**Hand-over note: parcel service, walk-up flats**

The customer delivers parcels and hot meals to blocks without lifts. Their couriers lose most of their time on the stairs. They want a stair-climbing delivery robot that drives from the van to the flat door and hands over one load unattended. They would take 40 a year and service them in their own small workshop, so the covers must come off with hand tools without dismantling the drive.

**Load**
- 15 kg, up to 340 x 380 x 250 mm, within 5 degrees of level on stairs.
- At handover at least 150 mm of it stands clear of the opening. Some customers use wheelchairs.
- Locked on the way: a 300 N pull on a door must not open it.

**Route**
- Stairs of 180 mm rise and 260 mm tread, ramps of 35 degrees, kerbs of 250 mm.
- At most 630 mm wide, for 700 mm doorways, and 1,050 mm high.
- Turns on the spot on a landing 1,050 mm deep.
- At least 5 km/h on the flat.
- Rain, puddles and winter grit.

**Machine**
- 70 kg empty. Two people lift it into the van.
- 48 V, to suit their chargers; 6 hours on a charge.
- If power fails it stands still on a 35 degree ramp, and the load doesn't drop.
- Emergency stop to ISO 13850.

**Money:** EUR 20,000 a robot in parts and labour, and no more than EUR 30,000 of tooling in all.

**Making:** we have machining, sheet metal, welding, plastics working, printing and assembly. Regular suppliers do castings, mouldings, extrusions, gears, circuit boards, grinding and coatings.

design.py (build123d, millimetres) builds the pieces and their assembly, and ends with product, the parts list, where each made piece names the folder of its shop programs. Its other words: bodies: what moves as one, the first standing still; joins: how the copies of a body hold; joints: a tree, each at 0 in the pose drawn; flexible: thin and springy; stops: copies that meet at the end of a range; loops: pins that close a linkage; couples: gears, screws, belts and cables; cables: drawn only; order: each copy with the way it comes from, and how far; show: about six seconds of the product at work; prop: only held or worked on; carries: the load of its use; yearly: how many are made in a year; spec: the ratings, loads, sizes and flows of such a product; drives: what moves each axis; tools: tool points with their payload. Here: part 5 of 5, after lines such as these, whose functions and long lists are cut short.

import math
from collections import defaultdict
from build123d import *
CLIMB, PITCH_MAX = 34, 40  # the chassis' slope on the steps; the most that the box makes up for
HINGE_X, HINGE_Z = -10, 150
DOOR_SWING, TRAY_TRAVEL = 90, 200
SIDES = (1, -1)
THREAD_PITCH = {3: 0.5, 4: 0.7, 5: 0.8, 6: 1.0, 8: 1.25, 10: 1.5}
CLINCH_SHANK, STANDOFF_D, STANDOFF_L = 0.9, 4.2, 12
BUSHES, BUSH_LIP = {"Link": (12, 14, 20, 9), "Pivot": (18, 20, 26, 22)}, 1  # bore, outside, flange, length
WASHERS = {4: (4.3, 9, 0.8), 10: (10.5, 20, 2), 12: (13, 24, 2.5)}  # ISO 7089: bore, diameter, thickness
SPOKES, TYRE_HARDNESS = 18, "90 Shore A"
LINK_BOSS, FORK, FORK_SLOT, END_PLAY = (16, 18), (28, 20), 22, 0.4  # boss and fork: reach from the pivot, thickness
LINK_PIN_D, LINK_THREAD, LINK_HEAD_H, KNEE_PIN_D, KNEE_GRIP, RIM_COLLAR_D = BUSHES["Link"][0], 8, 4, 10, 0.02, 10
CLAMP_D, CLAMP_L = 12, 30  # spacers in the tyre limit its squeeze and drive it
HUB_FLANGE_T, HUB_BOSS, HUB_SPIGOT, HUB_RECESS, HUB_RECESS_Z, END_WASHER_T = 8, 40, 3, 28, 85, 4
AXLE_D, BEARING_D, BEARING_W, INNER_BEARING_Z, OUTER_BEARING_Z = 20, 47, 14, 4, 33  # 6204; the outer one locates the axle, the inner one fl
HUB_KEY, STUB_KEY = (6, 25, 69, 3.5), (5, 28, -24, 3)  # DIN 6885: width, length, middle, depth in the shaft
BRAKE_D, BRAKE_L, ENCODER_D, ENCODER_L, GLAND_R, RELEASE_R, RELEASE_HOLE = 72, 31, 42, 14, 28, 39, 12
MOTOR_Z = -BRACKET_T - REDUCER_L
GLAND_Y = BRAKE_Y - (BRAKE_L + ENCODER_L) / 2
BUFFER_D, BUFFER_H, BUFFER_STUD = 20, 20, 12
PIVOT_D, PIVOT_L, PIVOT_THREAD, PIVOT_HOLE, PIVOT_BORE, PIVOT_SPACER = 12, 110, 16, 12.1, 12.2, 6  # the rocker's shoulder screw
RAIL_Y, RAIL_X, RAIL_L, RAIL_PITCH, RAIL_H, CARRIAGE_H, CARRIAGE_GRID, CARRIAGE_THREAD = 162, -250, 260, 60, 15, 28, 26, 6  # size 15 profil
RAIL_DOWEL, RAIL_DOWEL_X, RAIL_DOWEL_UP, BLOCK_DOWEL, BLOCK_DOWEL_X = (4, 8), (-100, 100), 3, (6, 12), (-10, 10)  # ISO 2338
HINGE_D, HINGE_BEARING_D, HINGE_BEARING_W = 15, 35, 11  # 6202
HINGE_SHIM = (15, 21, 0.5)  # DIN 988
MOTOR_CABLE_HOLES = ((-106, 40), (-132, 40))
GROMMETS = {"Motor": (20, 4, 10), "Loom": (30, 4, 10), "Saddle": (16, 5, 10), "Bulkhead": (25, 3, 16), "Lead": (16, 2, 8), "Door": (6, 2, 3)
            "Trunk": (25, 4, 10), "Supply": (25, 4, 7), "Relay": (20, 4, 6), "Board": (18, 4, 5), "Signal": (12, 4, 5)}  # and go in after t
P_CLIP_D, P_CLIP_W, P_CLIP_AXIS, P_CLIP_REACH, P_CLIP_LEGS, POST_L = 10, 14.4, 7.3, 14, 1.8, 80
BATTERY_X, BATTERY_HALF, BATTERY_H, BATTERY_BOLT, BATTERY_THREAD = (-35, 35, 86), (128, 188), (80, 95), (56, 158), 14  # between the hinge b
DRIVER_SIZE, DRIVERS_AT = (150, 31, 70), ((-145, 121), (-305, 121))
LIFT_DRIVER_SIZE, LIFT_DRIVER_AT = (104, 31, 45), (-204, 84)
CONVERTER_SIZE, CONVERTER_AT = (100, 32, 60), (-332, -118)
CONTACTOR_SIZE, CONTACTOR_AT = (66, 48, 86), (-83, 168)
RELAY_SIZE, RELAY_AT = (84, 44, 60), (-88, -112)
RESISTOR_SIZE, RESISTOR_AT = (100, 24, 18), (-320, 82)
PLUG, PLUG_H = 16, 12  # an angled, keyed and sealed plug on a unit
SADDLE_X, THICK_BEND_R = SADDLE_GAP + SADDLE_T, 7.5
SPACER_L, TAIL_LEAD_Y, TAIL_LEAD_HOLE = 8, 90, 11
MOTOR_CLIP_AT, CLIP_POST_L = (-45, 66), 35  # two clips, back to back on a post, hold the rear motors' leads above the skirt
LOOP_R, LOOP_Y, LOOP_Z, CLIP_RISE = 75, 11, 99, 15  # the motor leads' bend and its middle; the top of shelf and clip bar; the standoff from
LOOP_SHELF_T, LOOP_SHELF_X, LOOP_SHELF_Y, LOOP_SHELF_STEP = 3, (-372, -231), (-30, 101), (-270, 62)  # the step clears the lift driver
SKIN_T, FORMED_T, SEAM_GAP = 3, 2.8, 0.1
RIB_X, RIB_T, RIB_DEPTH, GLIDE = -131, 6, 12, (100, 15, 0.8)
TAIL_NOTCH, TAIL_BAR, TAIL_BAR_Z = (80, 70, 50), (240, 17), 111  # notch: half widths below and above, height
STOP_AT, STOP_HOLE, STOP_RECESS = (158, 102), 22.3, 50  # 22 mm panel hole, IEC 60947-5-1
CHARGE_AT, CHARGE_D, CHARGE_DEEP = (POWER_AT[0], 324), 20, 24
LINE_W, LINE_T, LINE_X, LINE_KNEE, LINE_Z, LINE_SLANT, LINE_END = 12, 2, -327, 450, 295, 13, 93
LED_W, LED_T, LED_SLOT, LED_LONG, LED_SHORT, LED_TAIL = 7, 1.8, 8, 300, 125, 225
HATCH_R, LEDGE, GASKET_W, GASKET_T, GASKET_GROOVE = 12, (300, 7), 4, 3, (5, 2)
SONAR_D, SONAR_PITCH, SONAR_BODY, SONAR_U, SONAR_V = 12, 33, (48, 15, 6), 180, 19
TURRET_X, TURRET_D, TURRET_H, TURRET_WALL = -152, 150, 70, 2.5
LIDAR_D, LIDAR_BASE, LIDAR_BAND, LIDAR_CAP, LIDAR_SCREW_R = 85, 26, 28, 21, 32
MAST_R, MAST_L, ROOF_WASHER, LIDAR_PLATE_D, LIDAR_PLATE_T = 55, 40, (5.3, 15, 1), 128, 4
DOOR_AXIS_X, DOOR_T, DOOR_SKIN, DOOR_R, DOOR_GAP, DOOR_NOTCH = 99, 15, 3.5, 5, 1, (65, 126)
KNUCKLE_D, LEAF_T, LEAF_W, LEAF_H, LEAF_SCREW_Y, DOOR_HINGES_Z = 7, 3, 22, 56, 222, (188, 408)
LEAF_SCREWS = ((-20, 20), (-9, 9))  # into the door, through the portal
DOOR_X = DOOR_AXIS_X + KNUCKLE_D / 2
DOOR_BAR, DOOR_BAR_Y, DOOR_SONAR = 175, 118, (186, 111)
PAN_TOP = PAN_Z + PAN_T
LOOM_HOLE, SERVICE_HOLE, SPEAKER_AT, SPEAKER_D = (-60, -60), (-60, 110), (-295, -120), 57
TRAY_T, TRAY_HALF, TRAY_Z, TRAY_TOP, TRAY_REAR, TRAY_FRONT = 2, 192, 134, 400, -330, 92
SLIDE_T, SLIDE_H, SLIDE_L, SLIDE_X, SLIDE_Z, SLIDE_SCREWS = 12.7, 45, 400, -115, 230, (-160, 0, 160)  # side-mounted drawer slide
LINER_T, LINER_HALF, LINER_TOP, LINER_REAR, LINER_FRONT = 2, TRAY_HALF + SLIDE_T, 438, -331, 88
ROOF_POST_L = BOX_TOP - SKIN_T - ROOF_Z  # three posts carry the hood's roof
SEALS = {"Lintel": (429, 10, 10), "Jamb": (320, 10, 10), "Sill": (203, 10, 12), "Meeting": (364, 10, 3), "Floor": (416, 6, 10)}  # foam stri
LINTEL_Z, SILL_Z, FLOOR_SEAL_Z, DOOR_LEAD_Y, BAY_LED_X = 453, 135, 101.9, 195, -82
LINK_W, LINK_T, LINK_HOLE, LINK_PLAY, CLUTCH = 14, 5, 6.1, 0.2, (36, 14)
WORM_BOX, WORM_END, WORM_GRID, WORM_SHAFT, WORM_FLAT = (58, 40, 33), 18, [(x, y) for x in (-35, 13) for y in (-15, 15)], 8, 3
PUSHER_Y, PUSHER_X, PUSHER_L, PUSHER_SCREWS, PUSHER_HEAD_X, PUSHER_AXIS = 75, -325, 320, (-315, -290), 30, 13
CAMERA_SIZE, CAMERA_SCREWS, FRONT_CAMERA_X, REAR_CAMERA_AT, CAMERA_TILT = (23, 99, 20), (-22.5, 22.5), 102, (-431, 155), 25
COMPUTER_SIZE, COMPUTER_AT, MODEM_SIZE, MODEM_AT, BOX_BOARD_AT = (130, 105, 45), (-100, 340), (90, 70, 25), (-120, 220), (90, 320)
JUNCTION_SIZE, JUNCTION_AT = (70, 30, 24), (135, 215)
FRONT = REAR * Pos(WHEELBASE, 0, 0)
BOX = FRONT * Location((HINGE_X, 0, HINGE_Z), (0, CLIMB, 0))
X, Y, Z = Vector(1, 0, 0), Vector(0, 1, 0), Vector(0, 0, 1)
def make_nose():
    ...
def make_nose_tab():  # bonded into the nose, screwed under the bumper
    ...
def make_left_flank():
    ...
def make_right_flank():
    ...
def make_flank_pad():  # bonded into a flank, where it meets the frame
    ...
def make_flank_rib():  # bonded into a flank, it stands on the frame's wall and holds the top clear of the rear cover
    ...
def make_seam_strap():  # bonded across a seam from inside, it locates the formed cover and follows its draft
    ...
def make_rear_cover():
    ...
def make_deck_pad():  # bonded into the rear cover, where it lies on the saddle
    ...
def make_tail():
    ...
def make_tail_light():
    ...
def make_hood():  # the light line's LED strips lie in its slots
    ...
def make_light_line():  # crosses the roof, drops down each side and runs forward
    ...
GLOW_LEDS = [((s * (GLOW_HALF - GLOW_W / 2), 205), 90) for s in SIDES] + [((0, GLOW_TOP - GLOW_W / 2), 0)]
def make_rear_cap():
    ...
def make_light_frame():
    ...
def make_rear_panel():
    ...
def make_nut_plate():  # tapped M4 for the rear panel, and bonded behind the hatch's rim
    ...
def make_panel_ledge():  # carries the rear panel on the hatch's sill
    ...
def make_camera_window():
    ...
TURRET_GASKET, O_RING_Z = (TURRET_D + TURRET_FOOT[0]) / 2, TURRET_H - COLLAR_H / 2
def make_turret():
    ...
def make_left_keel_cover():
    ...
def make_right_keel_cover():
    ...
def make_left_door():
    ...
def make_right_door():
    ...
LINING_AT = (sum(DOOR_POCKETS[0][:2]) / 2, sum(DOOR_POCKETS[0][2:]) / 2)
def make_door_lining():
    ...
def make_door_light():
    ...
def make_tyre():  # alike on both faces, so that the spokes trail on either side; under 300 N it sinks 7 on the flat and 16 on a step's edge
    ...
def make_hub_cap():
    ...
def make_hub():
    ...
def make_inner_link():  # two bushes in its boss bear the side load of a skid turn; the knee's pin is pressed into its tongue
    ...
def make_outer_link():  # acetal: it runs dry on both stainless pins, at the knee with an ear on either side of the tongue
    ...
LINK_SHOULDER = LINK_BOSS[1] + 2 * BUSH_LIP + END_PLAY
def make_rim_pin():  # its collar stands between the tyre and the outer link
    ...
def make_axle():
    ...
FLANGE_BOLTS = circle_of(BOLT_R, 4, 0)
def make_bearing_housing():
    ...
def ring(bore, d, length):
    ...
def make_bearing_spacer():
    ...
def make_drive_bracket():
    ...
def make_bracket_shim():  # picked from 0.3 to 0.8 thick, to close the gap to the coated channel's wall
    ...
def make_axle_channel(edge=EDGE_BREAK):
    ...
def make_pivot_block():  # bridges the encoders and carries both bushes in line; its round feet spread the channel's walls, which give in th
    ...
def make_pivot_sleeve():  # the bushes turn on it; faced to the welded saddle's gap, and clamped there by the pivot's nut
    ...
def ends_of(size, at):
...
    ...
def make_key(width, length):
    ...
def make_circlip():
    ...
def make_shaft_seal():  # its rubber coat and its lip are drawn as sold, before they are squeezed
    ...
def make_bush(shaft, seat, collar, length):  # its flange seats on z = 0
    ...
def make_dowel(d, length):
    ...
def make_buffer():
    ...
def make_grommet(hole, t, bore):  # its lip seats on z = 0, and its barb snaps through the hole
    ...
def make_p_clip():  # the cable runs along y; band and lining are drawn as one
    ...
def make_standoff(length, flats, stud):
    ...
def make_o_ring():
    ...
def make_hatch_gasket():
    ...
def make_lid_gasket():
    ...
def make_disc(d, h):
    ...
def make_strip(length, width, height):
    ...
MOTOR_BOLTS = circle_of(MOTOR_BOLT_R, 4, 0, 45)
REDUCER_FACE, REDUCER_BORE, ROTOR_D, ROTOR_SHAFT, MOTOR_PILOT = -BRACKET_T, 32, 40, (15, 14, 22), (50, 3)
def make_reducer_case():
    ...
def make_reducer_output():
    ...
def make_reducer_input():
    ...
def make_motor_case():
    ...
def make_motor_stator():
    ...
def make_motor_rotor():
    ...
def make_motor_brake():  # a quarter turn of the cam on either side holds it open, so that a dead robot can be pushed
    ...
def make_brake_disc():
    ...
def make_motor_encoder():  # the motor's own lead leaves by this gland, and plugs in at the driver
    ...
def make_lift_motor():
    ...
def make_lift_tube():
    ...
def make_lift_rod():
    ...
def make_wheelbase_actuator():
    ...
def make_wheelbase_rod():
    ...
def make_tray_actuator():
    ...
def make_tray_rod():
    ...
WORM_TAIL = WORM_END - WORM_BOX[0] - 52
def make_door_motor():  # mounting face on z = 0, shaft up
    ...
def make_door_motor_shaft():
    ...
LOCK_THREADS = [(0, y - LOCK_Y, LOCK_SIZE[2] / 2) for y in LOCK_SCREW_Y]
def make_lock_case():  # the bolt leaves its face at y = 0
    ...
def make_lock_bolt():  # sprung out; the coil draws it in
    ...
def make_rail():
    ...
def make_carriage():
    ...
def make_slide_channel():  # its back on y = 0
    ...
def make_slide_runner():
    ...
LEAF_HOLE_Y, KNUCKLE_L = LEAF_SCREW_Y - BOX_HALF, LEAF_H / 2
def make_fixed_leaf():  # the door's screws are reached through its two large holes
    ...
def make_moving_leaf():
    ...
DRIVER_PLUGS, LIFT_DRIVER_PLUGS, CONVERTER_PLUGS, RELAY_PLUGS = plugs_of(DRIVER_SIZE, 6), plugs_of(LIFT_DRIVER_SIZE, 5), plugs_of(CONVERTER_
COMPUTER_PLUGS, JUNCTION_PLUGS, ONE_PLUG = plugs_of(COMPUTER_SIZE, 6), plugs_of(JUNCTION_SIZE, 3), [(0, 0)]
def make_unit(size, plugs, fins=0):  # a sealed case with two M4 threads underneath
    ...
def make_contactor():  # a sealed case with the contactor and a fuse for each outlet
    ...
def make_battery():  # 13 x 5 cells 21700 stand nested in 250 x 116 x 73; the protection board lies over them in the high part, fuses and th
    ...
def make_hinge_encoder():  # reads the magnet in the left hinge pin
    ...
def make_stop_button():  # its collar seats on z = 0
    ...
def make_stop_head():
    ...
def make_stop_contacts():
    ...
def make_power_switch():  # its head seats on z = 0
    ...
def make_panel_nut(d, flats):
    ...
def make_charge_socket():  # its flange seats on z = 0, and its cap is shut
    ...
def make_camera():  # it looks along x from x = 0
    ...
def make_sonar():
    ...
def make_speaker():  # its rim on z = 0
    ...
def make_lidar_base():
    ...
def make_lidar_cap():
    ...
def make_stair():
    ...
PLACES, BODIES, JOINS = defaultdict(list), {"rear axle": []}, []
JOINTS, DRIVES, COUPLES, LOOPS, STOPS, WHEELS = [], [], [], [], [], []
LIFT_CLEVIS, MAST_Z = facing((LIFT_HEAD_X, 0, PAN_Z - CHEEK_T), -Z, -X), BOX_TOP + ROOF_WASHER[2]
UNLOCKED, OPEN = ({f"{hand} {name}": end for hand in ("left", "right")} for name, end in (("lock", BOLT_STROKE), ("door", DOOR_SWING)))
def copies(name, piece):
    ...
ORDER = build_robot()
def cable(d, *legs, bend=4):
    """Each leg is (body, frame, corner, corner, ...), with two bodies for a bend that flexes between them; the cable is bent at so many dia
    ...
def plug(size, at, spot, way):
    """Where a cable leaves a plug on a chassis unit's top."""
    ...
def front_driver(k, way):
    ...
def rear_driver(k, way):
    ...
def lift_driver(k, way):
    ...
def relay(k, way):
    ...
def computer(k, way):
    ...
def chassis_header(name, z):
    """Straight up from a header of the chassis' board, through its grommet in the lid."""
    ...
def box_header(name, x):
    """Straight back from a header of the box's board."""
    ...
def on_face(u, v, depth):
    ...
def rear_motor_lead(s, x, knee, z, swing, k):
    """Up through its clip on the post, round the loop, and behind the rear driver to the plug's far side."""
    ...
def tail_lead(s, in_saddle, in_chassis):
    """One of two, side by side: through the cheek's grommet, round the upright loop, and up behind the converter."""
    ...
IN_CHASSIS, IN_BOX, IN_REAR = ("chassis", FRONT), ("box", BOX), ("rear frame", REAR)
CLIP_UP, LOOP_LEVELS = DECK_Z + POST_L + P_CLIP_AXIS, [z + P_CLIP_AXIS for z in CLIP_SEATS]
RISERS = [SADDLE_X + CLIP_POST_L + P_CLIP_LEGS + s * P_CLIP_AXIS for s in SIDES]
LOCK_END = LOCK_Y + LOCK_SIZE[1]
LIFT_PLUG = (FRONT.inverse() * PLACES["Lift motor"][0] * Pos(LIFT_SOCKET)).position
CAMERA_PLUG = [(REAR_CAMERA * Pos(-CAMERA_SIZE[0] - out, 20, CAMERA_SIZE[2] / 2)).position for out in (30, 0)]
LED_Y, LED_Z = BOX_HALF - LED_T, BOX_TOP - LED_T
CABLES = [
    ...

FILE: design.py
    cable(5, (*IN_CHASSIS, front_driver(1, Z), (-184, 121, 150), (-238, 140, 150), (-344, 121, 150), rear_driver(1, Z))),
    cable(5, (*IN_CHASSIS, *chassis_header("CAN", 116), (-199, -98, 109), (-196, -82, 108), (-196, -40, 108), (-158, -28, 60), (-158, 20, 60), (-180, 36, 103), (-204, 54, 103), lift_driver(2, -Y))),
    cable(4, (*IN_CHASSIS, lift_driver(2, Z), lift_driver(2, Z) + 19 * Z, (-210, 104, 128), front_driver(0, -Y))),
    cable(4, (*IN_CHASSIS, front_driver(0, Z), (-210, 121, 148), (-330, 110, 148), (-370, 121, 148), rear_driver(0, Z))),
    cable(5, (*IN_CHASSIS, *chassis_header("bridge 2", 116), (-218, -20, 116), (-210, -6, 97))),
    cable(5, (*IN_CHASSIS, rear_driver(4, -Y), (-263, 97, 128), (-263, 94, 79), (-285, 82, 79), plug(RESISTOR_SIZE, RESISTOR_AT, (0, 0), X) + LOOP_SHELF_T * Z)),
    cable(3, (*IN_CHASSIS, (HINGE_X - 14, 135.5, 148), (-50, 135.5, 148), (-80, 76, 140), (-246, 76, 140), (-246, 84, 122), lift_driver(0, Z))),
    cable(8, ("lift case", FRONT, LIFT_PLUG), (("lift case", "chassis"), FRONT, (LIFT_PLUG.X, LIFT_DRIVER_AT[1], LIFT_PLUG.Z)), (*IN_CHASSIS, lift_driver(4, X)), bend=6),  # one free bow takes the cylinder's swing
    *[cable(10, (*IN_CHASSIS, (-GLAND_R, s * GLAND_Y, 0), (-62, s * GLAND_Y, 0), (*hole, 0), (*hole, 128), front_driver(k, -Y))) for s, hole, k in zip(SIDES, MOTOR_CABLE_HOLES, (4, 3))],
    *[rear_motor_lead(*lead) for lead in zip(SIDES, RISERS, (28, 34), LOOP_LEVELS, (172, 160), (3, 2))],
    tail_lead(-1, [(-12, STOP_AT[0] - 19, STOP_AT[1]), (-12, 0, STOP_AT[1])], [(-400, -140, 134), (-200, -152, CLIP_UP), (-88, -152, 118), relay(4, -Y)]),
    tail_lead(1, [(-SADDLE_X, TAIL_LEAD_Y, TAIL_BAR_Z), (12, TAIL_LEAD_Y, TAIL_BAR_Z)], [(-400, -112, 134), (-268, -112, CLIP_UP), *chassis_header("output 3", CLIP_UP)[::-1]]),
    cable(10, (*IN_CHASSIS, *chassis_header("onward", CLIP_UP), (-100, LOOM_HOLE[1], CLIP_UP)), (("chassis", "box"), FRONT, (6, LOOM_HOLE[1], CLIP_UP)),
          (*IN_BOX, (-8, LOOM_HOLE[1], 48), *[(LOOM_HOLE[0] + 1.5, LOOM_HOLE[1], z) for z in (77, 127)], *[(x, BULKHEAD_WAYS[2][0], 127) for x in (-300, -392)], (-392, BULKHEAD_WAYS[2][0], 240), *box_header("supply", -392)[::-1])),
    cable(6, (*IN_BOX, *box_header("onward", -389), (-389, -10, 340), computer(0, Y))),
    cable(4, (*IN_BOX, computer(1, -Z), (-389, -67, 290), (-368, -45, 240), *CAMERA_PLUG)),
    cable(5, (*IN_BOX, computer(2, Z), (-389, -89, 465), (-215, -22, 465), (TURRET_X, 0, 465), (TURRET_X, 0, MAST_Z + MAST_L + LIDAR_PLATE_T - 10))),
    cable(4, (*IN_BOX, computer(3, -Z), (-389, -111, 270), (-404, -93, 230), (-404, -93, 127), (-318, -93, 127), (-285, -80, 113), (-240, -30, 113), (FRONT_CAMERA_X - CAMERA_SIZE[0], -30, 115))),
    cable(4, (*IN_BOX, computer(4, -Z), (-389, -133, 270), (-369, MODEM_AT[0], 250), (-369, MODEM_AT[0], MODEM_AT[1] + PLUG / 2))),
    cable(3, (*IN_BOX, computer(5, -Z), (-389, -155, 127), (-365, -99, 127), (-322, -99, 127), (SPEAKER_AT[0] - 10, SPEAKER_AT[1] + 12, 119))),
    cable(5, (*IN_BOX, *box_header("bridge 3", -378), (-378, PUSHER_Y, 124), (PUSHER_X, PUSHER_Y, 124))),
    *[cable(5, (*IN_BOX, *box_header(name, x), (x, 80, 456), (-120, s * 171, 456), (door_drive(s)[0][0] + WORM_TAIL, s * 171, 456))) for s, name, x in ((1, "bridge 2", -372), (-1, "bridge 1", -378))],
    *[cable(3, (*IN_BOX, *box_header(name, x), (x, s * 220, 270), (-60, s * 220, 300), (-31, s * 220, 300), (-9, s * DOOR_LEAD_Y, 300), (12, s * DOOR_LEAD_Y, 300), (22, s * DOOR_LEAD_Y, 385)),
            (f"{hand} door", BOX, (55, s * DOOR_LEAD_Y, LINING_AT[1]), (112, s * DOOR_LEAD_Y, LINING_AT[1]), (109, s * DOOR_SONAR[0], 170), (109, s * DOOR_SONAR[0], DOOR_SONAR[1] + SONAR_BODY[1] / 2)))
      for s, hand, name, x in ((1, "left", "door 2", -372), (-1, "right", "door 1", -424))],
    *[cable(3, (f"{hand} door", BOX, *[(111, s * (DOOR_SONAR[0] - 3), z) for z in (DOOR_SONAR[1] + SONAR_BODY[1] / 2, 150)], (105, s * 170, 200), (105, s * 170, LINE_Z), (DOOR_X + DOOR_T - LED_T, s * 170, LINE_Z)))
      for s, hand in zip(SIDES, ("left", "right"))],
    *[cable(3, (*IN_BOX, *box_header(name, -416), (-404, s * SONAR_U, 200), on_face(-s * SONAR_U, SONAR_V, 32), on_face(-s * SONAR_U, SONAR_V, FORMED_T + SONAR_BODY[2]))) for s, name in ((1, "sonar 2"), (-1, "sonar 1"))],
    cable(3, (*IN_BOX, *box_header("output 2", -368), (-368, 128, 470), (LINE_X, 128, 470), (LINE_X, 128, LED_Z))),
    *[cable(3, (*IN_BOX, (LINE_X, s * 145, LED_Z), (LINE_X, s * 145, 480), (-381, s * 200, 480), (-381, s * 220, 404), (LINE_X + 10.6, s * 220, 404), (LINE_X + 10.6, s * LED_Y, 404)))
      for s in SIDES],  # round the back of the bulkhead's tab, so that the shell slides off with them
    *[cable(3, (*IN_BOX, (LINE_X + 27.7, s * LED_Y, 330), (LINE_X + 27.7, s * 220, 330), (-240, s * 220, LINE_Z), (-240, s * LED_Y, LINE_Z))) for s in SIDES],
    cable(3, (*IN_BOX, *box_header("output 3", -364), (-364, 152, 464), (*ROOF_LEADS[0], 464), (*ROOF_LEADS[0], 424), (BAY_LED_X, 140, 424), (BAY_LED_X, 140, LINER_TOP - LED_T))),
    *[cable(3.5, (*IN_BOX, *box_header(name, x), (x, 140, z), (-60, 84, z), (*hole, z), (*hole, 422), (hole[0], s * LOCK_END, 422)))
      for s, name, hole, x, z in zip(SIDES, ("lock 1", "lock 2"), ROOF_LEADS[1:], (-370, -376), (462, 468))],
    cable(3, (*IN_BOX, *box_header("output 1", -420), on_face(-104, GLOW_LEDS[2][0][1], 30), on_face(-104, GLOW_LEDS[2][0][1], LED_T))),
    *[cable(3, (*IN_BOX, *[on_face(s * 145, GLOW_LEDS[2][0][1], w) for w in (LED_T, 18)], *[on_face(s * GLOW_LEDS[0][0][0], 345, w) for w in (18, LED_T)])) for s in SIDES],
]

SHEET, BAR = "aluminium 5052-H32", "aluminium 6061-T6"
WHITE, BLACK, BLACK_ANODISED, OPAL = "white paint", "black paint", "black anodised", "#c8d4ff plastic"
STANDARDS = {"Button screw": "ISO7380", "Cap screw": "ISO4762", "Sunk screw": "ISO10642", "Clinch nut": "CLINCH"}
PAINTED_HEADS = ("Sunk screw M4x8", "Sunk screw M4x16", "Sunk screw M4x20", "Sunk screw M4x30")  # flush in the covers
MOTOR = ("brushless servo motor 48 V 360 W, 0.8 N m at 4300 rpm, 2 N m peak, with spring brake adjustable from 0.5 to 1 N m and its hand release, "
         "Hall sensors, encoder, and a 10 mm hybrid lead with an 18 mm plug")
REDUCER = "planetary reducer 40:1, frame 80, 110 N m, hollow keyed output 16"
CYLINDER = "electric servo cylinder 48 V 200 W, ball screw, spring brake and encoder, 1500 N, 3000 N peak, stroke 60"
STRETCHER = "self-locking linear actuator 24 V 48 W, 1500 N, 8 mm/s, stroke 100, eyes 10, with potentiometer and end switches"
PUSHER = "slim self-locking linear actuator 24 V 20 W, 200 N, 40 mm/s, stroke 200, with potentiometer and end switches"
WORM = "self-locking worm gear motor 24 V 15 W, 8 rpm at 3.5 N m, with a 7 N m slip clutch and a potentiometer on its output shaft"
LOCK = "solenoid bolt 24 V 8 W, sprung out, bolt 8, stroke 10, with bolt switch"
CHARGE_SOCKET = "sealed three-pole charge socket 60 V 15 A with tethered cap, for a 20 mm hole in a 3 mm panel"
PACK = ("lithium-ion battery pack 48 V 1150 Wh in an aluminium case, 60 A, 120 A for 10 s, with keyed sockets, thermistors, 80 A fuse, a charge port fused at 15 A "
        "and a protection board with CAN, a wake input, a pilot input and a drive-enable contact")
GUIDE = "profile rail 15, 260 long, with two carriages"
SLIDE = "ball-bearing drawer slide 45 x 400, channel tapped M4, runner M3, 45 kg"
HINGE = "butt hinge 56 x 44 x 3, one leaf tapped M3"
LIDAR = "3D lidar, 16 beams, 24 V 10 W, Ethernet"
ANGLE_SENSOR = "absolute magnetic angle encoder 5 V, 14 bit"
POWER_SWITCH = "sealed latching push switch 5 A, for a 19 mm hole in a 3 mm panel"
EMERGENCY_STOP = "twist-release emergency stop switch, 2 NC, for a 22 mm hole in a 5 mm panel"


def made(folder, material, finish, threads=None):
    return {"folder": folder, "material": material, "finish": finish, **({"threads": threads} if threads else {})}


def unit(name, material, finish, grams, threads=None):
    return {"bought": name, "material": material, "finish": finish, "grams": grams, **({"threads": threads} if threads else {})}


def tapped(m, spots, way, depth, male=False, pitch=None):
    return [{"male": male, "d": m, "pitch": pitch or THREAD_PITCH[m], "from": list(p), "to": list(Vector(p) + way * depth)} for p in spots]


def stud(m, length):
    return tapped(m, [(0, 0, 0)], -Z, length, True)


def standoff(length, flats, thread, grams):
    return unit(f"male-female hexagon standoff M5 x {length} + {thread}, {flats} across flats, aluminium", "aluminium", "aluminium", grams, stud(5, thread) + tapped(5, [(0, 0, length)], -Z, 10))


def case(name, size, grams):
    return unit(name, "aluminium", BLACK_ANODISED, grams, tapped(4, on(0, ends_of(size, (0, 0))), Z, 9))


if __name__ == "__main__":
    assembly = Compound(children=[
        *copies("Front frame", make_front_frame()),  # Front frame
        *copies("Bumper", make_bumper()),  # Bumper

        *copies("Saddle", make_saddle()),  # Saddle
        *copies("Saddle cheek", make_saddle_cheek()),  # Saddle cheek
        *copies("Clip bar", make_clip_bar()),  # Clip bar
        *copies("Left arm", make_left_arm()),  # Left arm
        *copies("Right arm", make_right_arm()),  # Right arm
        *copies("Axle channel", make_axle_channel()),  # Axle channel
        *copies("Drive bracket", make_drive_bracket()),  # Drive bracket
        *copies("Bracket shim", make_bracket_shim()),  # Bracket shim
        *copies("Pivot block", make_pivot_block()),  # Pivot block
        *copies("Pivot sleeve", make_pivot_sleeve()),  # Pivot sleeve
        *copies("Bearing housing", make_bearing_housing()),  # Bearing housing
        *copies("Bearing spacer", make_bearing_spacer()),  # Bearing spacer
        *copies("Axle", make_axle()),  # Axle
        *copies("Hub", make_hub()),  # Hub
        *copies("Hub cap", make_hub_cap()),  # Hub cap
        *copies("Tyre", make_tyre()),  # Tyre
        *copies("Inner link", make_inner_link()),  # Inner link
        *copies("Outer link", make_outer_link()),  # Outer link
        *copies("Rim pin", make_rim_pin()),  # Rim pin
        *copies("Hinge block", make_hinge_block()),  # Hinge block
        *copies("Hinge pin", make_hinge_pin()),  # Hinge pin
        *copies("Clevis", make_clevis()),  # Clevis
        *copies("IO board", make_io_board()),  # IO board
        *copies("Board lid", make_board_lid()),  # Board lid
        *copies("Loop shelf", make_loop_shelf()),  # Loop shelf
        *copies("Nose", make_nose()),  # Nose
        *copies("Nose tab", make_nose_tab()),  # Nose tab
        *copies("Left flank", make_left_flank()),  # Left flank
        *copies("Right flank", make_right_flank()),  # Right flank
        *copies("Flank pad", make_flank_pad()),  # Flank pad
        *copies("Flank rib", make_flank_rib()),  # Flank rib
        *copies("Seam strap", make_seam_strap()),  # Seam strap
        *copies("Rear cover", make_rear_cover()),  # Rear cover
        *copies("Deck pad", make_deck_pad()),  # Deck pad
        *copies("Tail", make_tail()),  # Tail
        *copies("Tail light", make_tail_light()),  # Tail light
        *copies("Keel frame", make_keel_frame()),  # Keel frame
        *copies("Box floor", make_box_floor()),  # Box floor
        *copies("Liner", make_liner()),  # Liner
        *copies("Bulkhead", make_bulkhead()),  # Bulkhead
        *copies("Hood stay", make_hood_stay()),  # Hood stay
        *copies("Cap stay", make_cap_stay()),  # Cap stay
        *copies("Portal", make_portal()),  # Portal
        *copies("Tray", make_tray()),  # Tray
        *copies("Tray brace", make_tray_brace()),  # Tray brace
        *copies("Camera shelf", make_camera_shelf()),  # Camera shelf
        *copies("Lidar plate", make_lidar_plate()),  # Lidar plate
        *copies("Door crank", make_door_crank()),  # Door crank
        *copies("Door link", make_door_link()),  # Door link
        *copies("Door lug", make_door_lug()),  # Door lug
        *copies("Lock keeper", make_lock_keeper()),  # Lock keeper
        *copies("Hood", make_hood()),  # Hood
        *copies("Rear cap", make_rear_cap()),  # Rear cap
        *copies("Rear panel", make_rear_panel()),  # Rear panel
        *copies("Panel ledge", make_panel_ledge()),  # Panel ledge
        *copies("Nut plate", make_nut_plate()),  # Nut plate
        *copies("Light frame", make_light_frame()),  # Light frame
        *copies("Light line", make_light_line()),  # Light line
        *copies("Camera window", make_camera_window()),  # Camera window
        *copies("Turret", make_turret()),  # Turret
        *copies("Left keel cover", make_left_keel_cover()),  # Left keel cover
        *copies("Right keel cover", make_right_keel_cover()),  # Right keel cover
        *copies("Left door", make_left_door()),  # Left door
        *copies("Right door", make_right_door()),  # Right door
        *copies("Door lining", make_door_lining()),  # Door lining
        *copies("Door light", make_door_light()),  # Door light
        *copies("Reducer case", make_reducer_case()),  # Reducer case
        *copies("Reducer output", make_reducer_output()),  # Reducer output
        *copies("Reducer input", make_reducer_input()),  # Reducer input
        *copies("Motor case", make_motor_case()),  # Motor case
        *copies("Motor stator", make_motor_stator()),  # Motor stator
        *copies("Motor rotor", make_motor_rotor()),  # Motor rotor
        *copies("Motor brake", make_motor_brake()),  # Motor brake
        *copies("Brake disc", make_brake_disc()),  # Brake disc
        *copies("Motor encoder", make_motor_encoder()),  # Motor encoder
        *copies("Wheel bearing outer ring", ring(29.2, BEARING_D, BEARING_W)),  # Wheel bearing outer ring
        *copies("Wheel bearing inner ring", ring(AXLE_D, 28.6, BEARING_W)),  # Wheel bearing inner ring
        *copies("Hinge bearing outer ring", ring(22, HINGE_BEARING_D, HINGE_BEARING_W)),  # Hinge bearing outer ring
        *copies("Hinge bearing inner ring", ring(HINGE_D, 21.4, HINGE_BEARING_W)),  # Hinge bearing inner ring
        *copies("Circlip", make_circlip()),  # Circlip
        *copies("Shaft seal", make_shaft_seal()),  # Shaft seal
        *copies("Hub key", make_key(*HUB_KEY[:2])),  # Hub key
        *copies("Reducer key", make_key(*STUB_KEY[:2])),  # Reducer key
        *copies("Axle washer", ring(8.4, HUB_RECESS - 2, END_WASHER_T)),  # Axle washer
        *copies("Link screw", make_shoulder_screw(6, LINK_T + LINK_PLAY, 5, LINK_T)),  # Link screw
        *copies("Wheel link screw", make_shoulder_screw(LINK_PIN_D, LINK_SHOULDER, LINK_THREAD, HUB_FLANGE_T, LINK_HEAD_H)),  # Wheel link screw
        *copies("Knee pin", make_dowel(KNEE_PIN_D, FORK[1])),  # Knee pin
        *copies("Link bush", make_bush(*BUSHES["Link"])),  # Link bush
        *copies("Rim screw", make_button_screw(4, 8, 9.4)),  # Rim screw
        *copies("Security screw", make_sunk_screw(4, 16)),  # Security screw
        *copies("Tyre spacer", ring(6.4, CLAMP_D, CLAMP_L)),  # Tyre spacer
        *copies("Clevis screw", make_shoulder_screw(10, 30, 8, 13)),  # Clevis screw
        *copies("Pivot screw", make_shoulder_screw(PIVOT_D, PIVOT_L, 10, PIVOT_THREAD)),  # Pivot screw
        *copies("Washer M4", ring(*WASHERS[4])),  # Washer M4
        *copies("Washer M10", ring(*WASHERS[10])),  # Washer M10
        *copies("Washer M12", ring(*WASHERS[12])),  # Washer M12
        *copies("Pivot spacer", ring(PIVOT_BORE, 20, PIVOT_SPACER)),  # Pivot spacer
        *copies("Pivot nut", make_lock_nut()),  # Pivot nut
        *copies("Pivot bush", make_bush(*BUSHES["Pivot"])),  # Pivot bush
        *copies("Hinge shim", ring(*HINGE_SHIM)),  # Hinge shim
        *copies("Block dowel", make_dowel(*BLOCK_DOWEL)),  # Block dowel
        *copies("Rail dowel", make_dowel(*RAIL_DOWEL)),  # Rail dowel
        *copies("Buffer", make_buffer()),  # Buffer
        *copies("Motor grommet", make_grommet(*GROMMETS["Motor"])),  # Motor grommet
        *copies("Loom grommet", make_grommet(*GROMMETS["Loom"])),  # Loom grommet
        *copies("Saddle grommet", make_grommet(*GROMMETS["Saddle"])),  # Saddle grommet
        *copies("Bulkhead grommet", make_grommet(*GROMMETS["Bulkhead"])),  # Bulkhead grommet
        *copies("Lead grommet", make_grommet(*GROMMETS["Lead"])),  # Lead grommet
        *copies("Supply grommet", make_grommet(*GROMMETS["Supply"])),  # Supply grommet
        *copies("Board grommet", make_grommet(*GROMMETS["Board"])),  # Board grommet
        *copies("Trunk grommet", make_grommet(*GROMMETS["Trunk"])),  # Trunk grommet
        *copies("Relay grommet", make_grommet(*GROMMETS["Relay"])),  # Relay grommet
        *copies("Signal grommet", make_grommet(*GROMMETS["Signal"])),  # Signal grommet
        *copies("Door grommet", make_grommet(*GROMMETS["Door"])),  # Door grommet
        *copies("P-clip", make_p_clip()),  # P-clip
        *copies("Cable post", make_standoff(POST_L, 8, 6)),  # Cable post
        *copies("Clip post", make_standoff(CLIP_POST_L, 8, 6)),  # Clip post
        *copies("Clip standoff", make_standoff(CLIP_RISE, 8, 8)),  # Clip standoff
        *copies("Power switch", make_power_switch()),  # Power switch
        *copies("Power button", make_disc(14.5, 2.8)),  # Power button
        *copies("Power nut", make_panel_nut(19, 22)),  # Power nut
        *copies("Charge socket", make_charge_socket()),  # Charge socket
        *copies("Charge nut", make_panel_nut(CHARGE_D, 24)),  # Charge nut
        *copies("Rail", make_rail()),  # Rail
        *copies("Carriage", make_carriage()),  # Carriage
        *copies("Wheelbase actuator", make_wheelbase_actuator()),  # Wheelbase actuator
        *copies("Wheelbase rod", make_wheelbase_rod()),  # Wheelbase rod
        *copies("Lift motor", make_lift_motor()),  # Lift motor
        *copies("Lift tube", make_lift_tube()),  # Lift tube
        *copies("Lift rod", make_lift_rod()),  # Lift rod
        *copies("Hinge encoder", make_hinge_encoder()),  # Hinge encoder
        *copies("Encoder magnet", make_disc(*PIN_MAGNET)),  # Encoder magnet
        *copies("Battery", make_battery()),  # Battery
        *copies("Servo driver", make_unit(DRIVER_SIZE, DRIVER_PLUGS, 6)),  # Servo driver
        *copies("Lift driver", make_unit(LIFT_DRIVER_SIZE, LIFT_DRIVER_PLUGS, 3)),  # Lift driver
        *copies("Converter", make_unit(CONVERTER_SIZE, CONVERTER_PLUGS, 5)),  # Converter
        *copies("Contactor", make_contactor()),  # Contactor
        *copies("Safety relay", make_unit(RELAY_SIZE, RELAY_PLUGS)),  # Safety relay
        *copies("Braking resistor", make_unit(RESISTOR_SIZE, ONE_PLUG)),  # Braking resistor
        *copies("Computer", make_unit(COMPUTER_SIZE, COMPUTER_PLUGS, 4)),  # Computer
        *copies("Modem", make_unit(MODEM_SIZE, ONE_PLUG)),  # Modem
        *copies("Junction box", make_unit(JUNCTION_SIZE, JUNCTION_PLUGS)),  # Junction box
        *copies("Stop button", make_stop_button()),  # Stop button
        *copies("Stop head", make_stop_head()),  # Stop head
        *copies("Stop nut", ring(22, 29, 6)),  # Stop nut
        *copies("Stop contacts", make_stop_contacts()),  # Stop contacts
        *copies("Tail spacer", ring(4.2, 8, SPACER_L)),  # Tail spacer
        *copies("Tail light strip", make_strip(LED_TAIL, LED_W, LED_T)),  # Tail light strip
        *copies("Long light strip", make_strip(LED_LONG, LED_W, LED_T)),  # Long light strip
        *copies("Short light strip", make_strip(LED_SHORT, LED_W, LED_T)),  # Short light strip
        *copies("Tray actuator", make_tray_actuator()),  # Tray actuator
        *copies("Tray rod", make_tray_rod()),  # Tray rod
        *copies("Slide channel", make_slide_channel()),  # Slide channel
        *copies("Slide runner", make_slide_runner()),  # Slide runner
        *copies("Door motor", make_door_motor()),  # Door motor
        *copies("Door motor shaft", make_door_motor_shaft()),  # Door motor shaft
        *copies("Fixed leaf", make_fixed_leaf()),  # Fixed leaf
        *copies("Moving leaf", make_moving_leaf()),  # Moving leaf
        *copies("Lock case", make_lock_case()),  # Lock case
        *copies("Lock bolt", make_lock_bolt()),  # Lock bolt
        *copies("Lintel seal", make_strip(*SEALS["Lintel"])),  # Lintel seal
        *copies("Jamb seal", make_strip(*SEALS["Jamb"])),  # Jamb seal
        *copies("Sill seal", make_strip(*SEALS["Sill"])),  # Sill seal
        *copies("Meeting seal", make_strip(*SEALS["Meeting"])),  # Meeting seal
        *copies("Floor seal", make_strip(*SEALS["Floor"])),  # Floor seal
        *copies("Glide strip", make_strip(*GLIDE)),  # Glide strip
        *copies("Lid gasket", make_lid_gasket()),  # Lid gasket
        *copies("Hatch gasket", make_hatch_gasket()),  # Hatch gasket
        *copies("Turret gasket", ring(TURRET_GASKET - GASKET_W, TURRET_GASKET + GASKET_W, GASKET_T)),  # Turret gasket
        *copies("O-ring", make_o_ring()),  # O-ring
        *copies("Depth camera", make_camera()),  # Depth camera
        *copies("Sonar", make_sonar()),  # Sonar
        *copies("Speaker", make_speaker()),  # Speaker
        *copies("Lidar base", make_lidar_base()),  # Lidar base
        *copies("Lidar window", make_disc(LIDAR_D - 3, LIDAR_BAND)),  # Lidar window
        *copies("Lidar cap", make_lidar_cap()),  # Lidar cap
        *copies("Roof post", make_standoff(ROOF_POST_L, 10, 6)),  # Roof post
        *copies("Roof washer", ring(*ROOF_WASHER)),  # Roof washer
        *copies("Mast", make_standoff(MAST_L, 10, 10)),  # Mast
        *copies("Board standoff", ring(3, STANDOFF_D, STANDOFF_L)),  # Board standoff
        *copies("Set screw", make_set_screw()),  # Set screw
        *copies("Stair", make_stair()),  # Stair
        *copies("Clinch nut M4", make_clinch_nut(4)),  # Clinch nut M4
        *copies("Clinch nut M5", make_clinch_nut(5)),  # Clinch nut M5
        *copies("Clinch nut M6", make_clinch_nut(6)),  # Clinch nut M6
        *copies("Button screw M3x5", make_button_screw(3, 5)),  # Button screw M3x5
        *copies("Button screw M3x6", make_button_screw(3, 6)),  # Button screw M3x6
        *copies("Button screw M3x12", make_button_screw(3, 12)),  # Button screw M3x12
        *copies("Button screw M4x6", make_button_screw(4, 6)),  # Button screw M4x6
        *copies("Button screw M4x8", make_button_screw(4, 8)),  # Button screw M4x8
        *copies("Button screw M4x10", make_button_screw(4, 10)),  # Button screw M4x10
        *copies("Button screw M4x12", make_button_screw(4, 12)),  # Button screw M4x12
        *copies("Button screw M4x14", make_button_screw(4, 14)),  # Button screw M4x14
        *copies("Button screw M5x8", make_button_screw(5, 8)),  # Button screw M5x8
        *copies("Button screw M5x10", make_button_screw(5, 10)),  # Button screw M5x10
        *copies("Button screw M5x12", make_button_screw(5, 12)),  # Button screw M5x12
        *copies("Button screw M6x16", make_button_screw(6, 16)),  # Button screw M6x16
        *copies("Button screw M6x20", make_button_screw(6, 20)),  # Button screw M6x20
        *copies("Button screw M8x20", make_button_screw(8, 20)),  # Button screw M8x20
        *copies("Cap screw M4x16", make_cap_screw(4, 16)),  # Cap screw M4x16
        *copies("Cap screw M5x16", make_cap_screw(5, 16)),  # Cap screw M5x16
        *copies("Cap screw M5x30", make_cap_screw(5, 30)),  # Cap screw M5x30
        *copies("Sunk screw M3x8", make_sunk_screw(3, 8)),  # Sunk screw M3x8
        *copies("Sunk screw M4x8", make_sunk_screw(4, 8)),  # Sunk screw M4x8
        *copies("Sunk screw M4x10", make_sunk_screw(4, 10)),  # Sunk screw M4x10
        *copies("Sunk screw M4x12", make_sunk_screw(4, 12)),  # Sunk screw M4x12
        *copies("Sunk screw M4x16", make_sunk_screw(4, 16)),  # Sunk screw M4x16
        *copies("Sunk screw M4x20", make_sunk_screw(4, 20)),  # Sunk screw M4x20
        *copies("Sunk screw M4x30", make_sunk_screw(4, 30)),  # Sunk screw M4x30
        *copies("Sunk screw M5x12", make_sunk_screw(5, 12)),  # Sunk screw M5x12
        *copies("Sunk screw M6x45", make_sunk_screw(6, 45)),  # Sunk screw M6x45
    ])

product = {
    "name": "Stair-climbing delivery robot",
    "yearly": 40,
    "pieces": {
        "Front frame": made("front_frame", SHEET, BLACK),
        "Bumper": made("bumper", SHEET, BLACK),
        "Saddle": made("saddle", SHEET, BLACK),
        "Saddle cheek": made("saddle_cheek", SHEET, BLACK),
        "Clip bar": made("clip_bar", SHEET, BLACK),
        "Left arm": made("left_arm", SHEET, BLACK),
        "Right arm": made("right_arm", SHEET, BLACK),
        "Axle channel": made("axle_channel", SHEET, BLACK),
        "Drive bracket": made("drive_bracket", BAR, BLACK_ANODISED),
        "Bracket shim": made("bracket_shim", SHEET, "aluminium"),
        "Pivot block": made("pivot_block", BAR, BLACK_ANODISED),
        "Pivot sleeve": made("pivot_sleeve", "stainless steel 303", "stainless steel"),
        "Bearing housing": made("bearing_housing", BAR, BLACK_ANODISED),
        "Bearing spacer": made("bearing_spacer", "steel C45", "steel"),
        "Axle": made("axle", "alloy steel 42CrMo4", "blackened steel"),
        "Hub": made("hub", BAR, BLACK_ANODISED),
        "Hub cap": made("hub_cap", SHEET, BLACK),
        "Tyre": {**made("tyre", "rubber NR", "black rubber"), "hardness": TYRE_HARDNESS},
        "Inner link": made("inner_link", BAR, BLACK_ANODISED),
        "Outer link": made("outer_link", "acetal (POM)", "black plastic"),
        "Rim pin": made("rim_pin", "stainless steel 303", "stainless steel"),
        "Hinge block": made("hinge_block", BAR, BLACK_ANODISED),
        "Hinge pin": made("hinge_pin", "stainless steel 303", "stainless steel"),
        "Clevis": made("clevis", BAR, BLACK_ANODISED),
        "IO board": made("io_board", "FR4", "green plastic"),
        "Board lid": made("board_lid", "PA12", "grey plastic"),
        "Loop shelf": made("loop_shelf", SHEET, BLACK),
        "Nose": made("nose", "ABS", WHITE),
        "Nose tab": made("nose_tab", "ABS", "white plastic"),
        "Left flank": made("left_flank", "ABS", WHITE),
        "Right flank": made("right_flank", "ABS", WHITE),
        "Flank pad": made("flank_pad", "ABS", "white plastic"),
        "Flank rib": made("flank_rib", "ABS", "white plastic"),
        "Seam strap": made("seam_strap", "ABS", "white plastic"),
        "Rear cover": made("rear_cover", "ABS", WHITE),
        "Deck pad": made("deck_pad", SHEET, "aluminium"),
        "Tail": made("tail", "ABS", WHITE),
        "Tail light": made("tail_light", "acrylic", "#5a6cff plastic"),
        "Keel frame": made("keel_frame", SHEET, BLACK),
        "Box floor": made("box_floor", SHEET, BLACK),
        "Liner": made("liner", SHEET, BLACK),
        "Bulkhead": made("bulkhead", SHEET, BLACK),
        "Hood stay": made("hood_stay", SHEET, "aluminium"),
        "Cap stay": made("cap_stay", SHEET, "aluminium"),
        "Portal": made("portal", SHEET, WHITE),
        "Tray": made("tray", SHEET, BLACK),
        "Tray brace": made("tray_brace", SHEET, BLACK),
        "Camera shelf": made("camera_shelf", SHEET, "aluminium"),
        "Lidar plate": made("lidar_plate", SHEET, "aluminium"),
        "Door crank": made("door_crank", BAR, BLACK_ANODISED),
        "Door link": made("door_link", SHEET, BLACK_ANODISED),
        "Door lug": made("door_lug", "aluminium 6063-T6", BLACK_ANODISED),
        "Lock keeper": made("lock_keeper", "aluminium 6063-T6", BLACK_ANODISED),
        "Hood": made("hood", "ABS", WHITE),
        "Rear cap": made("rear_cap", "ABS", WHITE),
        "Rear panel": made("rear_panel", "ABS", WHITE),
        "Panel ledge": made("panel_ledge", "ABS", "white plastic"),
        "Nut plate": made("nut_plate", SHEET, "aluminium"),
        "Light frame": made("light_frame", "acrylic", "#ff4a1e plastic"),
        "Light line": made("light_line", "acrylic", OPAL),
        "Camera window": made("camera_window", "acrylic", "#101018 plastic"),
        "Turret": made("turret", "PA12", WHITE),
        "Left keel cover": made("left_keel_cover", "ABS", WHITE),
        "Right keel cover": made("right_keel_cover", "ABS", WHITE),
        "Left door": made("left_door", "ABS", WHITE),
        "Right door": made("right_door", "ABS", WHITE),
        "Door lining": made("door_lining", "ABS", "black plastic"),
        "Door light": made("door_light", "acrylic", OPAL),
        "Reducer case": unit(REDUCER, "steel", "steel", 900, tapped(5, on(REDUCER_FACE, [p[:2] for p in FLANGE_BOLTS]), -Z, 12) + tapped(5, on(MOTOR_Z, [p[:2] for p in MOTOR_BOLTS]), Z, 11)),
        "Reducer output": unit(REDUCER, "steel", "steel", 520),
        "Reducer input": unit(REDUCER, "steel", "steel", 130),
        "Motor case": unit(MOTOR, "aluminium", BLACK, 300),
        "Motor stator": unit(MOTOR, "steel", "copper", 600),
        "Motor rotor": unit(MOTOR, "steel", "steel", 450),
        "Motor brake": unit(MOTOR, "steel", "zinc steel", 450),
        "Brake disc": unit(MOTOR, "steel", "steel", 40),
        "Motor encoder": unit(MOTOR, "PA6", "black plastic", 60),
        "Wheel bearing outer ring": {"bought": "BEARING 6204"},
        "Wheel bearing inner ring": {"bought": "BEARING 6204"},
        "Hinge bearing outer ring": {"bought": "BEARING 6202"},
        "Hinge bearing inner ring": {"bought": "BEARING 6202"},
        "Circlip": {**unit("bore circlip DIN 472 47 x 1.75", "spring steel", "blackened steel", 6), "flexible": True},
        "Shaft seal": unit("rotary shaft seal 30 x 40 x 7, type A, nbr", "rubber", "black rubber", 8),
        "Hub key": unit("parallel key DIN6885 A 6 x 6 x 25, steel C45", "steel", "steel", 6.7),
        "Reducer key": unit("parallel key DIN6885 A 5 x 5 x 28, steel C45", "steel", "steel", 5.3),
        "Axle washer": unit("shaft end washer 8.4 x 26 x 4, hardened", "steel", "zinc steel", 15),
        "Link screw": unit("shoulder screw 6 x 5.2, M5 x 5, made to length", "stainless steel", "stainless steel", 4, stud(5, 5)),
        "Wheel link screw": unit("low-head shoulder screw 12 x 20.4, M8 x 8, made to length", "stainless steel", "stainless steel", 29, stud(LINK_THREAD, HUB_FLANGE_T)),
        "Knee pin": unit("parallel pin ISO 2338 10 m6 x 20, stainless", "stainless steel", "stainless steel", 12),
        "Link bush": unit("flanged plain bush 12 x 14 x 9, flange 20, fibre-filled bearing plastic for dry and dirty running", "PA6-GF30", "black plastic", 0.8),
        "Rim screw": unit("flanged button head screw ISO 7380-2 M4 x 8", "stainless steel", "stainless steel", 1.6, stud(4, 8)),
        "Security screw": unit("countersunk pin-hex security screw M4 x 16, stainless", "stainless steel", WHITE, 1.7, tapped(4, [(0, 0, -2.5)], -Z, 13.5, True)),
        "Tyre spacer": unit("aluminium round spacer M6 x 30, plain, outside 12", "aluminium", "aluminium", 6.6),
        "Clevis screw": unit("shoulder screw 10 x 30, M8, ISO 7379, 12.9", "steel", "blackened steel", 32, stud(8, 13)),
        "Pivot screw": unit("shoulder screw 12 x 110, M10, ISO 7379, 12.9", "steel", "blackened steel", 122, stud(10, PIVOT_THREAD)),
        "Washer M4": {"bought": "ISO7089 M4"},
        "Washer M10": {"bought": "ISO7089 M10"},
        "Washer M12": {"bought": "ISO7089 M12"},
        "Pivot spacer": unit("steel spacer ring 12.2 x 20 x 6", "steel", "zinc steel", 9),
        "Pivot nut": {"bought": "ISO7040 M10"},
        "Pivot bush": unit("flanged plain bush 18 x 20 x 22, flange 26, plastic", "acetal (POM)", "grey plastic", 2.3),
        "Hinge shim": unit("shim ring 15 x 21 x 0.5, steel, DIN 988", "steel", "steel", 0.7),
        "Block dowel": {"bought": "ISO2338 6x12"},
        "Rail dowel": {"bought": "ISO2338 4x8"},
        "Buffer": unit("rubber buffer 20 x 20, one stud M6", "rubber", "black rubber", 14, stud(6, BUFFER_STUD)),
        **{f"{kind} grommet": unit(f"split push-in rubber grommet for a {hole} mm hole, {hole} x {bore}, {t} mm panel", "rubber", "black rubber", grams)
           for (kind, (hole, t, bore)), grams in zip(GROMMETS.items(), (3, 7, 2, 3, 2, 0.3, 5, 5, 3, 3, 1))},
        "P-clip": unit("P-clip 10 mm, band 12 wide, rubber-lined steel, M5", "steel", "zinc steel", 6.5),
        "Cable post": standoff(POST_L, 8, 6, 12),
        "Clip post": standoff(CLIP_POST_L, 8, 6, 5),
        "Clip standoff": standoff(CLIP_RISE, 8, 8, 2),
        "Power switch": unit(POWER_SWITCH, "stainless steel", "stainless steel", 21.6, tapped(19, [(0, 0, 0)], -Z, 16, True, 1)),
        "Power button": unit(POWER_SWITCH, "stainless steel", "stainless steel", 3.6),
        "Power nut": unit(POWER_SWITCH, "brass", "nickel", 4.2, tapped(19, [(0, 0, 0)], Z, 3, False, 1)),
        "Charge socket": unit(CHARGE_SOCKET, "PA6", "black plastic", 22, tapped(CHARGE_D, [(0, 0, 0)], -Z, 14, True, 1)),
        "Charge nut": unit(CHARGE_SOCKET, "brass", "nickel", 4.5, tapped(CHARGE_D, [(0, 0, 0)], Z, 3, False, 1)),
        "Rail": unit(GUIDE, "steel", "steel", 377),
        "Carriage": unit(GUIDE, "steel", "steel", 180, tapped(4, [(i * CARRIAGE_GRID / 2, j * CARRIAGE_GRID / 2, CARRIAGE_H) for i in SIDES for j in SIDES], -Z, CARRIAGE_THREAD)),
        "Wheelbase actuator": unit(STRETCHER, "aluminium", "aluminium", 720),
        "Wheelbase rod": unit(STRETCHER, "stainless steel", "chrome", 280),
        "Lift motor": unit(CYLINDER, "steel", BLACK, 1300),
        "Lift tube": unit(CYLINDER, "aluminium", "aluminium", 750),
        "Lift rod": unit(CYLINDER, "stainless steel", "chrome", 400),
        "Hinge encoder": unit(ANGLE_SENSOR, "PA6", "black plastic", 20),
        "Encoder magnet": unit("diametric magnet 6 x 2.5", "steel", "nickel", 0.5),
        "Battery": unit(PACK, "aluminium", BLACK, 6200, tapped(6, on(0, BATTERY_BOLTS), Z, BATTERY_THREAD)),
        "Servo driver": case("sealed two-channel servo driver 48 V, 2 x 25 A peak, with economising brake outputs, safe torque off and CAN", DRIVER_SIZE, 450),
        "Lift driver": case("sealed servo driver 48 V, 10 A peak, with economising brake output, safe torque off and CAN", LIFT_DRIVER_SIZE, 200),
        "Converter": case("DC converter 48 V to 24 V 240 W, fused", CONVERTER_SIZE, 300),
        "Contactor": case("sealed power distributor: DC contactor 48 V 100 A with precharge, mirror contact and 24 V coil, fuses 2 x 40 A and 2 x 10 A", CONTACTOR_SIZE, 560),
        "Safety relay": case("sealed two-channel safety relay 24 V with feedback loop, enable input, two instant and four delayed contacts of 6 A", RELAY_SIZE, 260),
        "Braking resistor": case("braking resistor 10 ohm 100 W, aluminium housed", RESISTOR_SIZE, 110),
        "Computer": case("fanless embedded computer 24 V 25 W with CAN, USB, Ethernet and audio", COMPUTER_SIZE, 800),
        "Modem": case("LTE modem, USB 5 V 3 W, with antenna", MODEM_SIZE, 150),
        "Junction box": case("sealed junction box 60 V 15 A with three keyed sockets", JUNCTION_SIZE, 90),
        "Stop button": unit(EMERGENCY_STOP, "PA6", "black plastic", 14, tapped(22, [(0, 0, -13)], Z, 12.5, True, 1.5)),
        "Stop head": unit(EMERGENCY_STOP, "PA6", "red plastic", 14),
        "Stop nut": unit(EMERGENCY_STOP, "PA6", "grey plastic", 4, tapped(22, [(0, 0, 0)], Z, 6, False, 1.5)),
        "Stop contacts": unit(EMERGENCY_STOP, "PA6", "grey plastic", 28),
        "Tail spacer": unit("aluminium round spacer M4 x 8, plain, outside 8", "aluminium", "aluminium", 1),
        "Tail light strip": unit("potted LED strip 24 V 2 W, 225 long", "FR4", "white plastic", 5),
        "Long light strip": unit("potted LED strip 24 V 3 W, 300 long", "FR4", "white plastic", 6),
        "Short light strip": unit("potted LED strip 24 V 1 W, 125 long", "FR4", "white plastic", 3),
        "Tray actuator": unit(PUSHER, "aluminium", "aluminium", 380, tapped(4, [(x, 0, 0) for x in PUSHER_SCREWS], Z, 8)),
        "Tray rod": unit(PUSHER, "aluminium", "aluminium", 90, tapped(3, [(x, 0, TRAY_Z - PAN_TOP) for x, _ in TRAY_SCREWS], -Z, 8)),
        "Slide channel": unit(SLIDE, "steel", "zinc steel", 360, tapped(4, [(x, 0, 0) for x in SLIDE_SCREWS], -Y, 4.5)),
        "Slide runner": unit(SLIDE, "steel", "zinc steel", 220, tapped(3, [(x, -SLIDE_T, 0) for x in SLIDE_SCREWS], Y, 8)),
        "Door motor": unit(WORM, "zinc", "zinc steel", 450, tapped(4, on(0, WORM_GRID), -Z, 7)),
        "Door motor shaft": unit(WORM, "steel", "steel", 19),
        "Fixed leaf": unit(HINGE, "steel", "blackened steel", 31, tapped(3, [(-KNUCKLE_D / 2, LEAF_HOLE_Y, z) for z in LEAF_SCREWS[1]], X, LEAF_T)),
        "Moving leaf": unit(HINGE, "steel", "blackened steel", 29),
        "Lock case": unit(LOCK, "steel", "zinc steel", 120, tapped(3, LOCK_THREADS, -Z, 5)),
        "Lock bolt": unit(LOCK, "steel", "chrome", 19),
        **{f"{kind} seal": unit(f"soft self-adhesive EPDM foam strip {width} x {height}, 5 kPa", "foam", "black rubber", round(length * width * height * 0.00012, 1))
           for kind, (length, width, height) in SEALS.items()},
        "Glide strip": unit("self-adhesive nylon glide tape 15 x 0.8", "PA6", "white plastic", 1.4),
        "Lid gasket": unit("soft self-adhesive EPDM foam strip 4 x 3, 5 kPa, laid in a frame", "foam", "black rubber", 1),
        "Hatch gasket": unit("soft self-adhesive EPDM foam strip 4 x 3, 5 kPa", "foam", "black rubber", 2),
        "Turret gasket": unit("soft self-adhesive EPDM foam strip 4 x 3, 5 kPa, laid in a ring", "foam", "black rubber", 1),
        "O-ring": {"bought": "ORING 85x3.5"},

        "Depth camera": unit("stereo depth camera, USB 5 V 2 W", "aluminium", BLACK, 75, tapped(4, [(-CAMERA_SIZE[0] / 2, y, 0) for y in CAMERA_SCREWS], Z, 8)),
        "Sonar": unit("ultrasonic range sensor 5 V, sealed", "ABS", "black plastic", 12),
        "Speaker": unit("splash-proof loudspeaker 57 mm, 4 ohm 3 W", "steel", "zinc steel", 40),
        "Lidar base": unit(LIDAR, "aluminium", "aluminium", 250, tapped(4, LIDAR_SCREWS, Z, 8)),
        "Lidar window": unit(LIDAR, "PC", "black plastic", 120),
        "Lidar cap": unit(LIDAR, "aluminium", "#d4d6da paint", 110),
        "Roof post": standoff(ROOF_POST_L, 10, 6, 13),
        "Roof washer": unit("large or penny washer ISO7093 M5, 15 x 1, zinc steel", "steel", "zinc steel", 1.2),
        "Mast": standoff(MAST_L, 10, 10, 9),
        "Board standoff": {"bought": "STANDOFF M3x12"},
        "Set screw": {"bought": "ISO4026 M4x6"},
        "Stair": {**unit("flight of three steps, as on the show stand", "plywood", "grey paint", 25000), "prop": True},
        **{name: {"bought": f"{STANDARDS[name.rpartition(' ')[0]]} {name.split()[-1]}", **({"finish": WHITE} if name in PAINTED_HEADS else {})}
           for name in PLACES if name.rpartition(" ")[0] in STANDARDS},
    },
    "bodies": BODIES,
    "joins": JOINS,
    "joints": JOINTS,
    "stops": STOPS,
    "loops": LOOPS,
    "couples": COUPLES,
    "drives": DRIVES,
    "tools": [{"on": "Tray-1", "at": list((BOX * Pos((TRAY_REAR + TRAY_FRONT) / 2, 0, TRAY_Z + TRAY_T)).position), "payload_kg": 15}],
    "carries": [{"on": ["Tray-1"], "newtons": 150}],
    "cables": CABLES,
    "order": ORDER,
    "show": [{"light": True, "seconds": 0.5},
             {"move": {f"{corner} wheel": 180 for corner, _ in WHEELS} | {"wheelbase": 12}, "seconds": 1.5},
             {"move": {"box pitch": -CLIMB, "wheelbase": 21}, "seconds": 1.2},
             {"move": {"box pitch": 0, "wheelbase": 30}, "seconds": 1.2},
             {"move": UNLOCKED, "seconds": 0.2},
             {"move": OPEN, "seconds": 1},
             {"move": {"tray": TRAY_TRAVEL}, "seconds": 1}],
    "spec": {"grams": 70000, "volts": 48, "run_hours": 6},
}
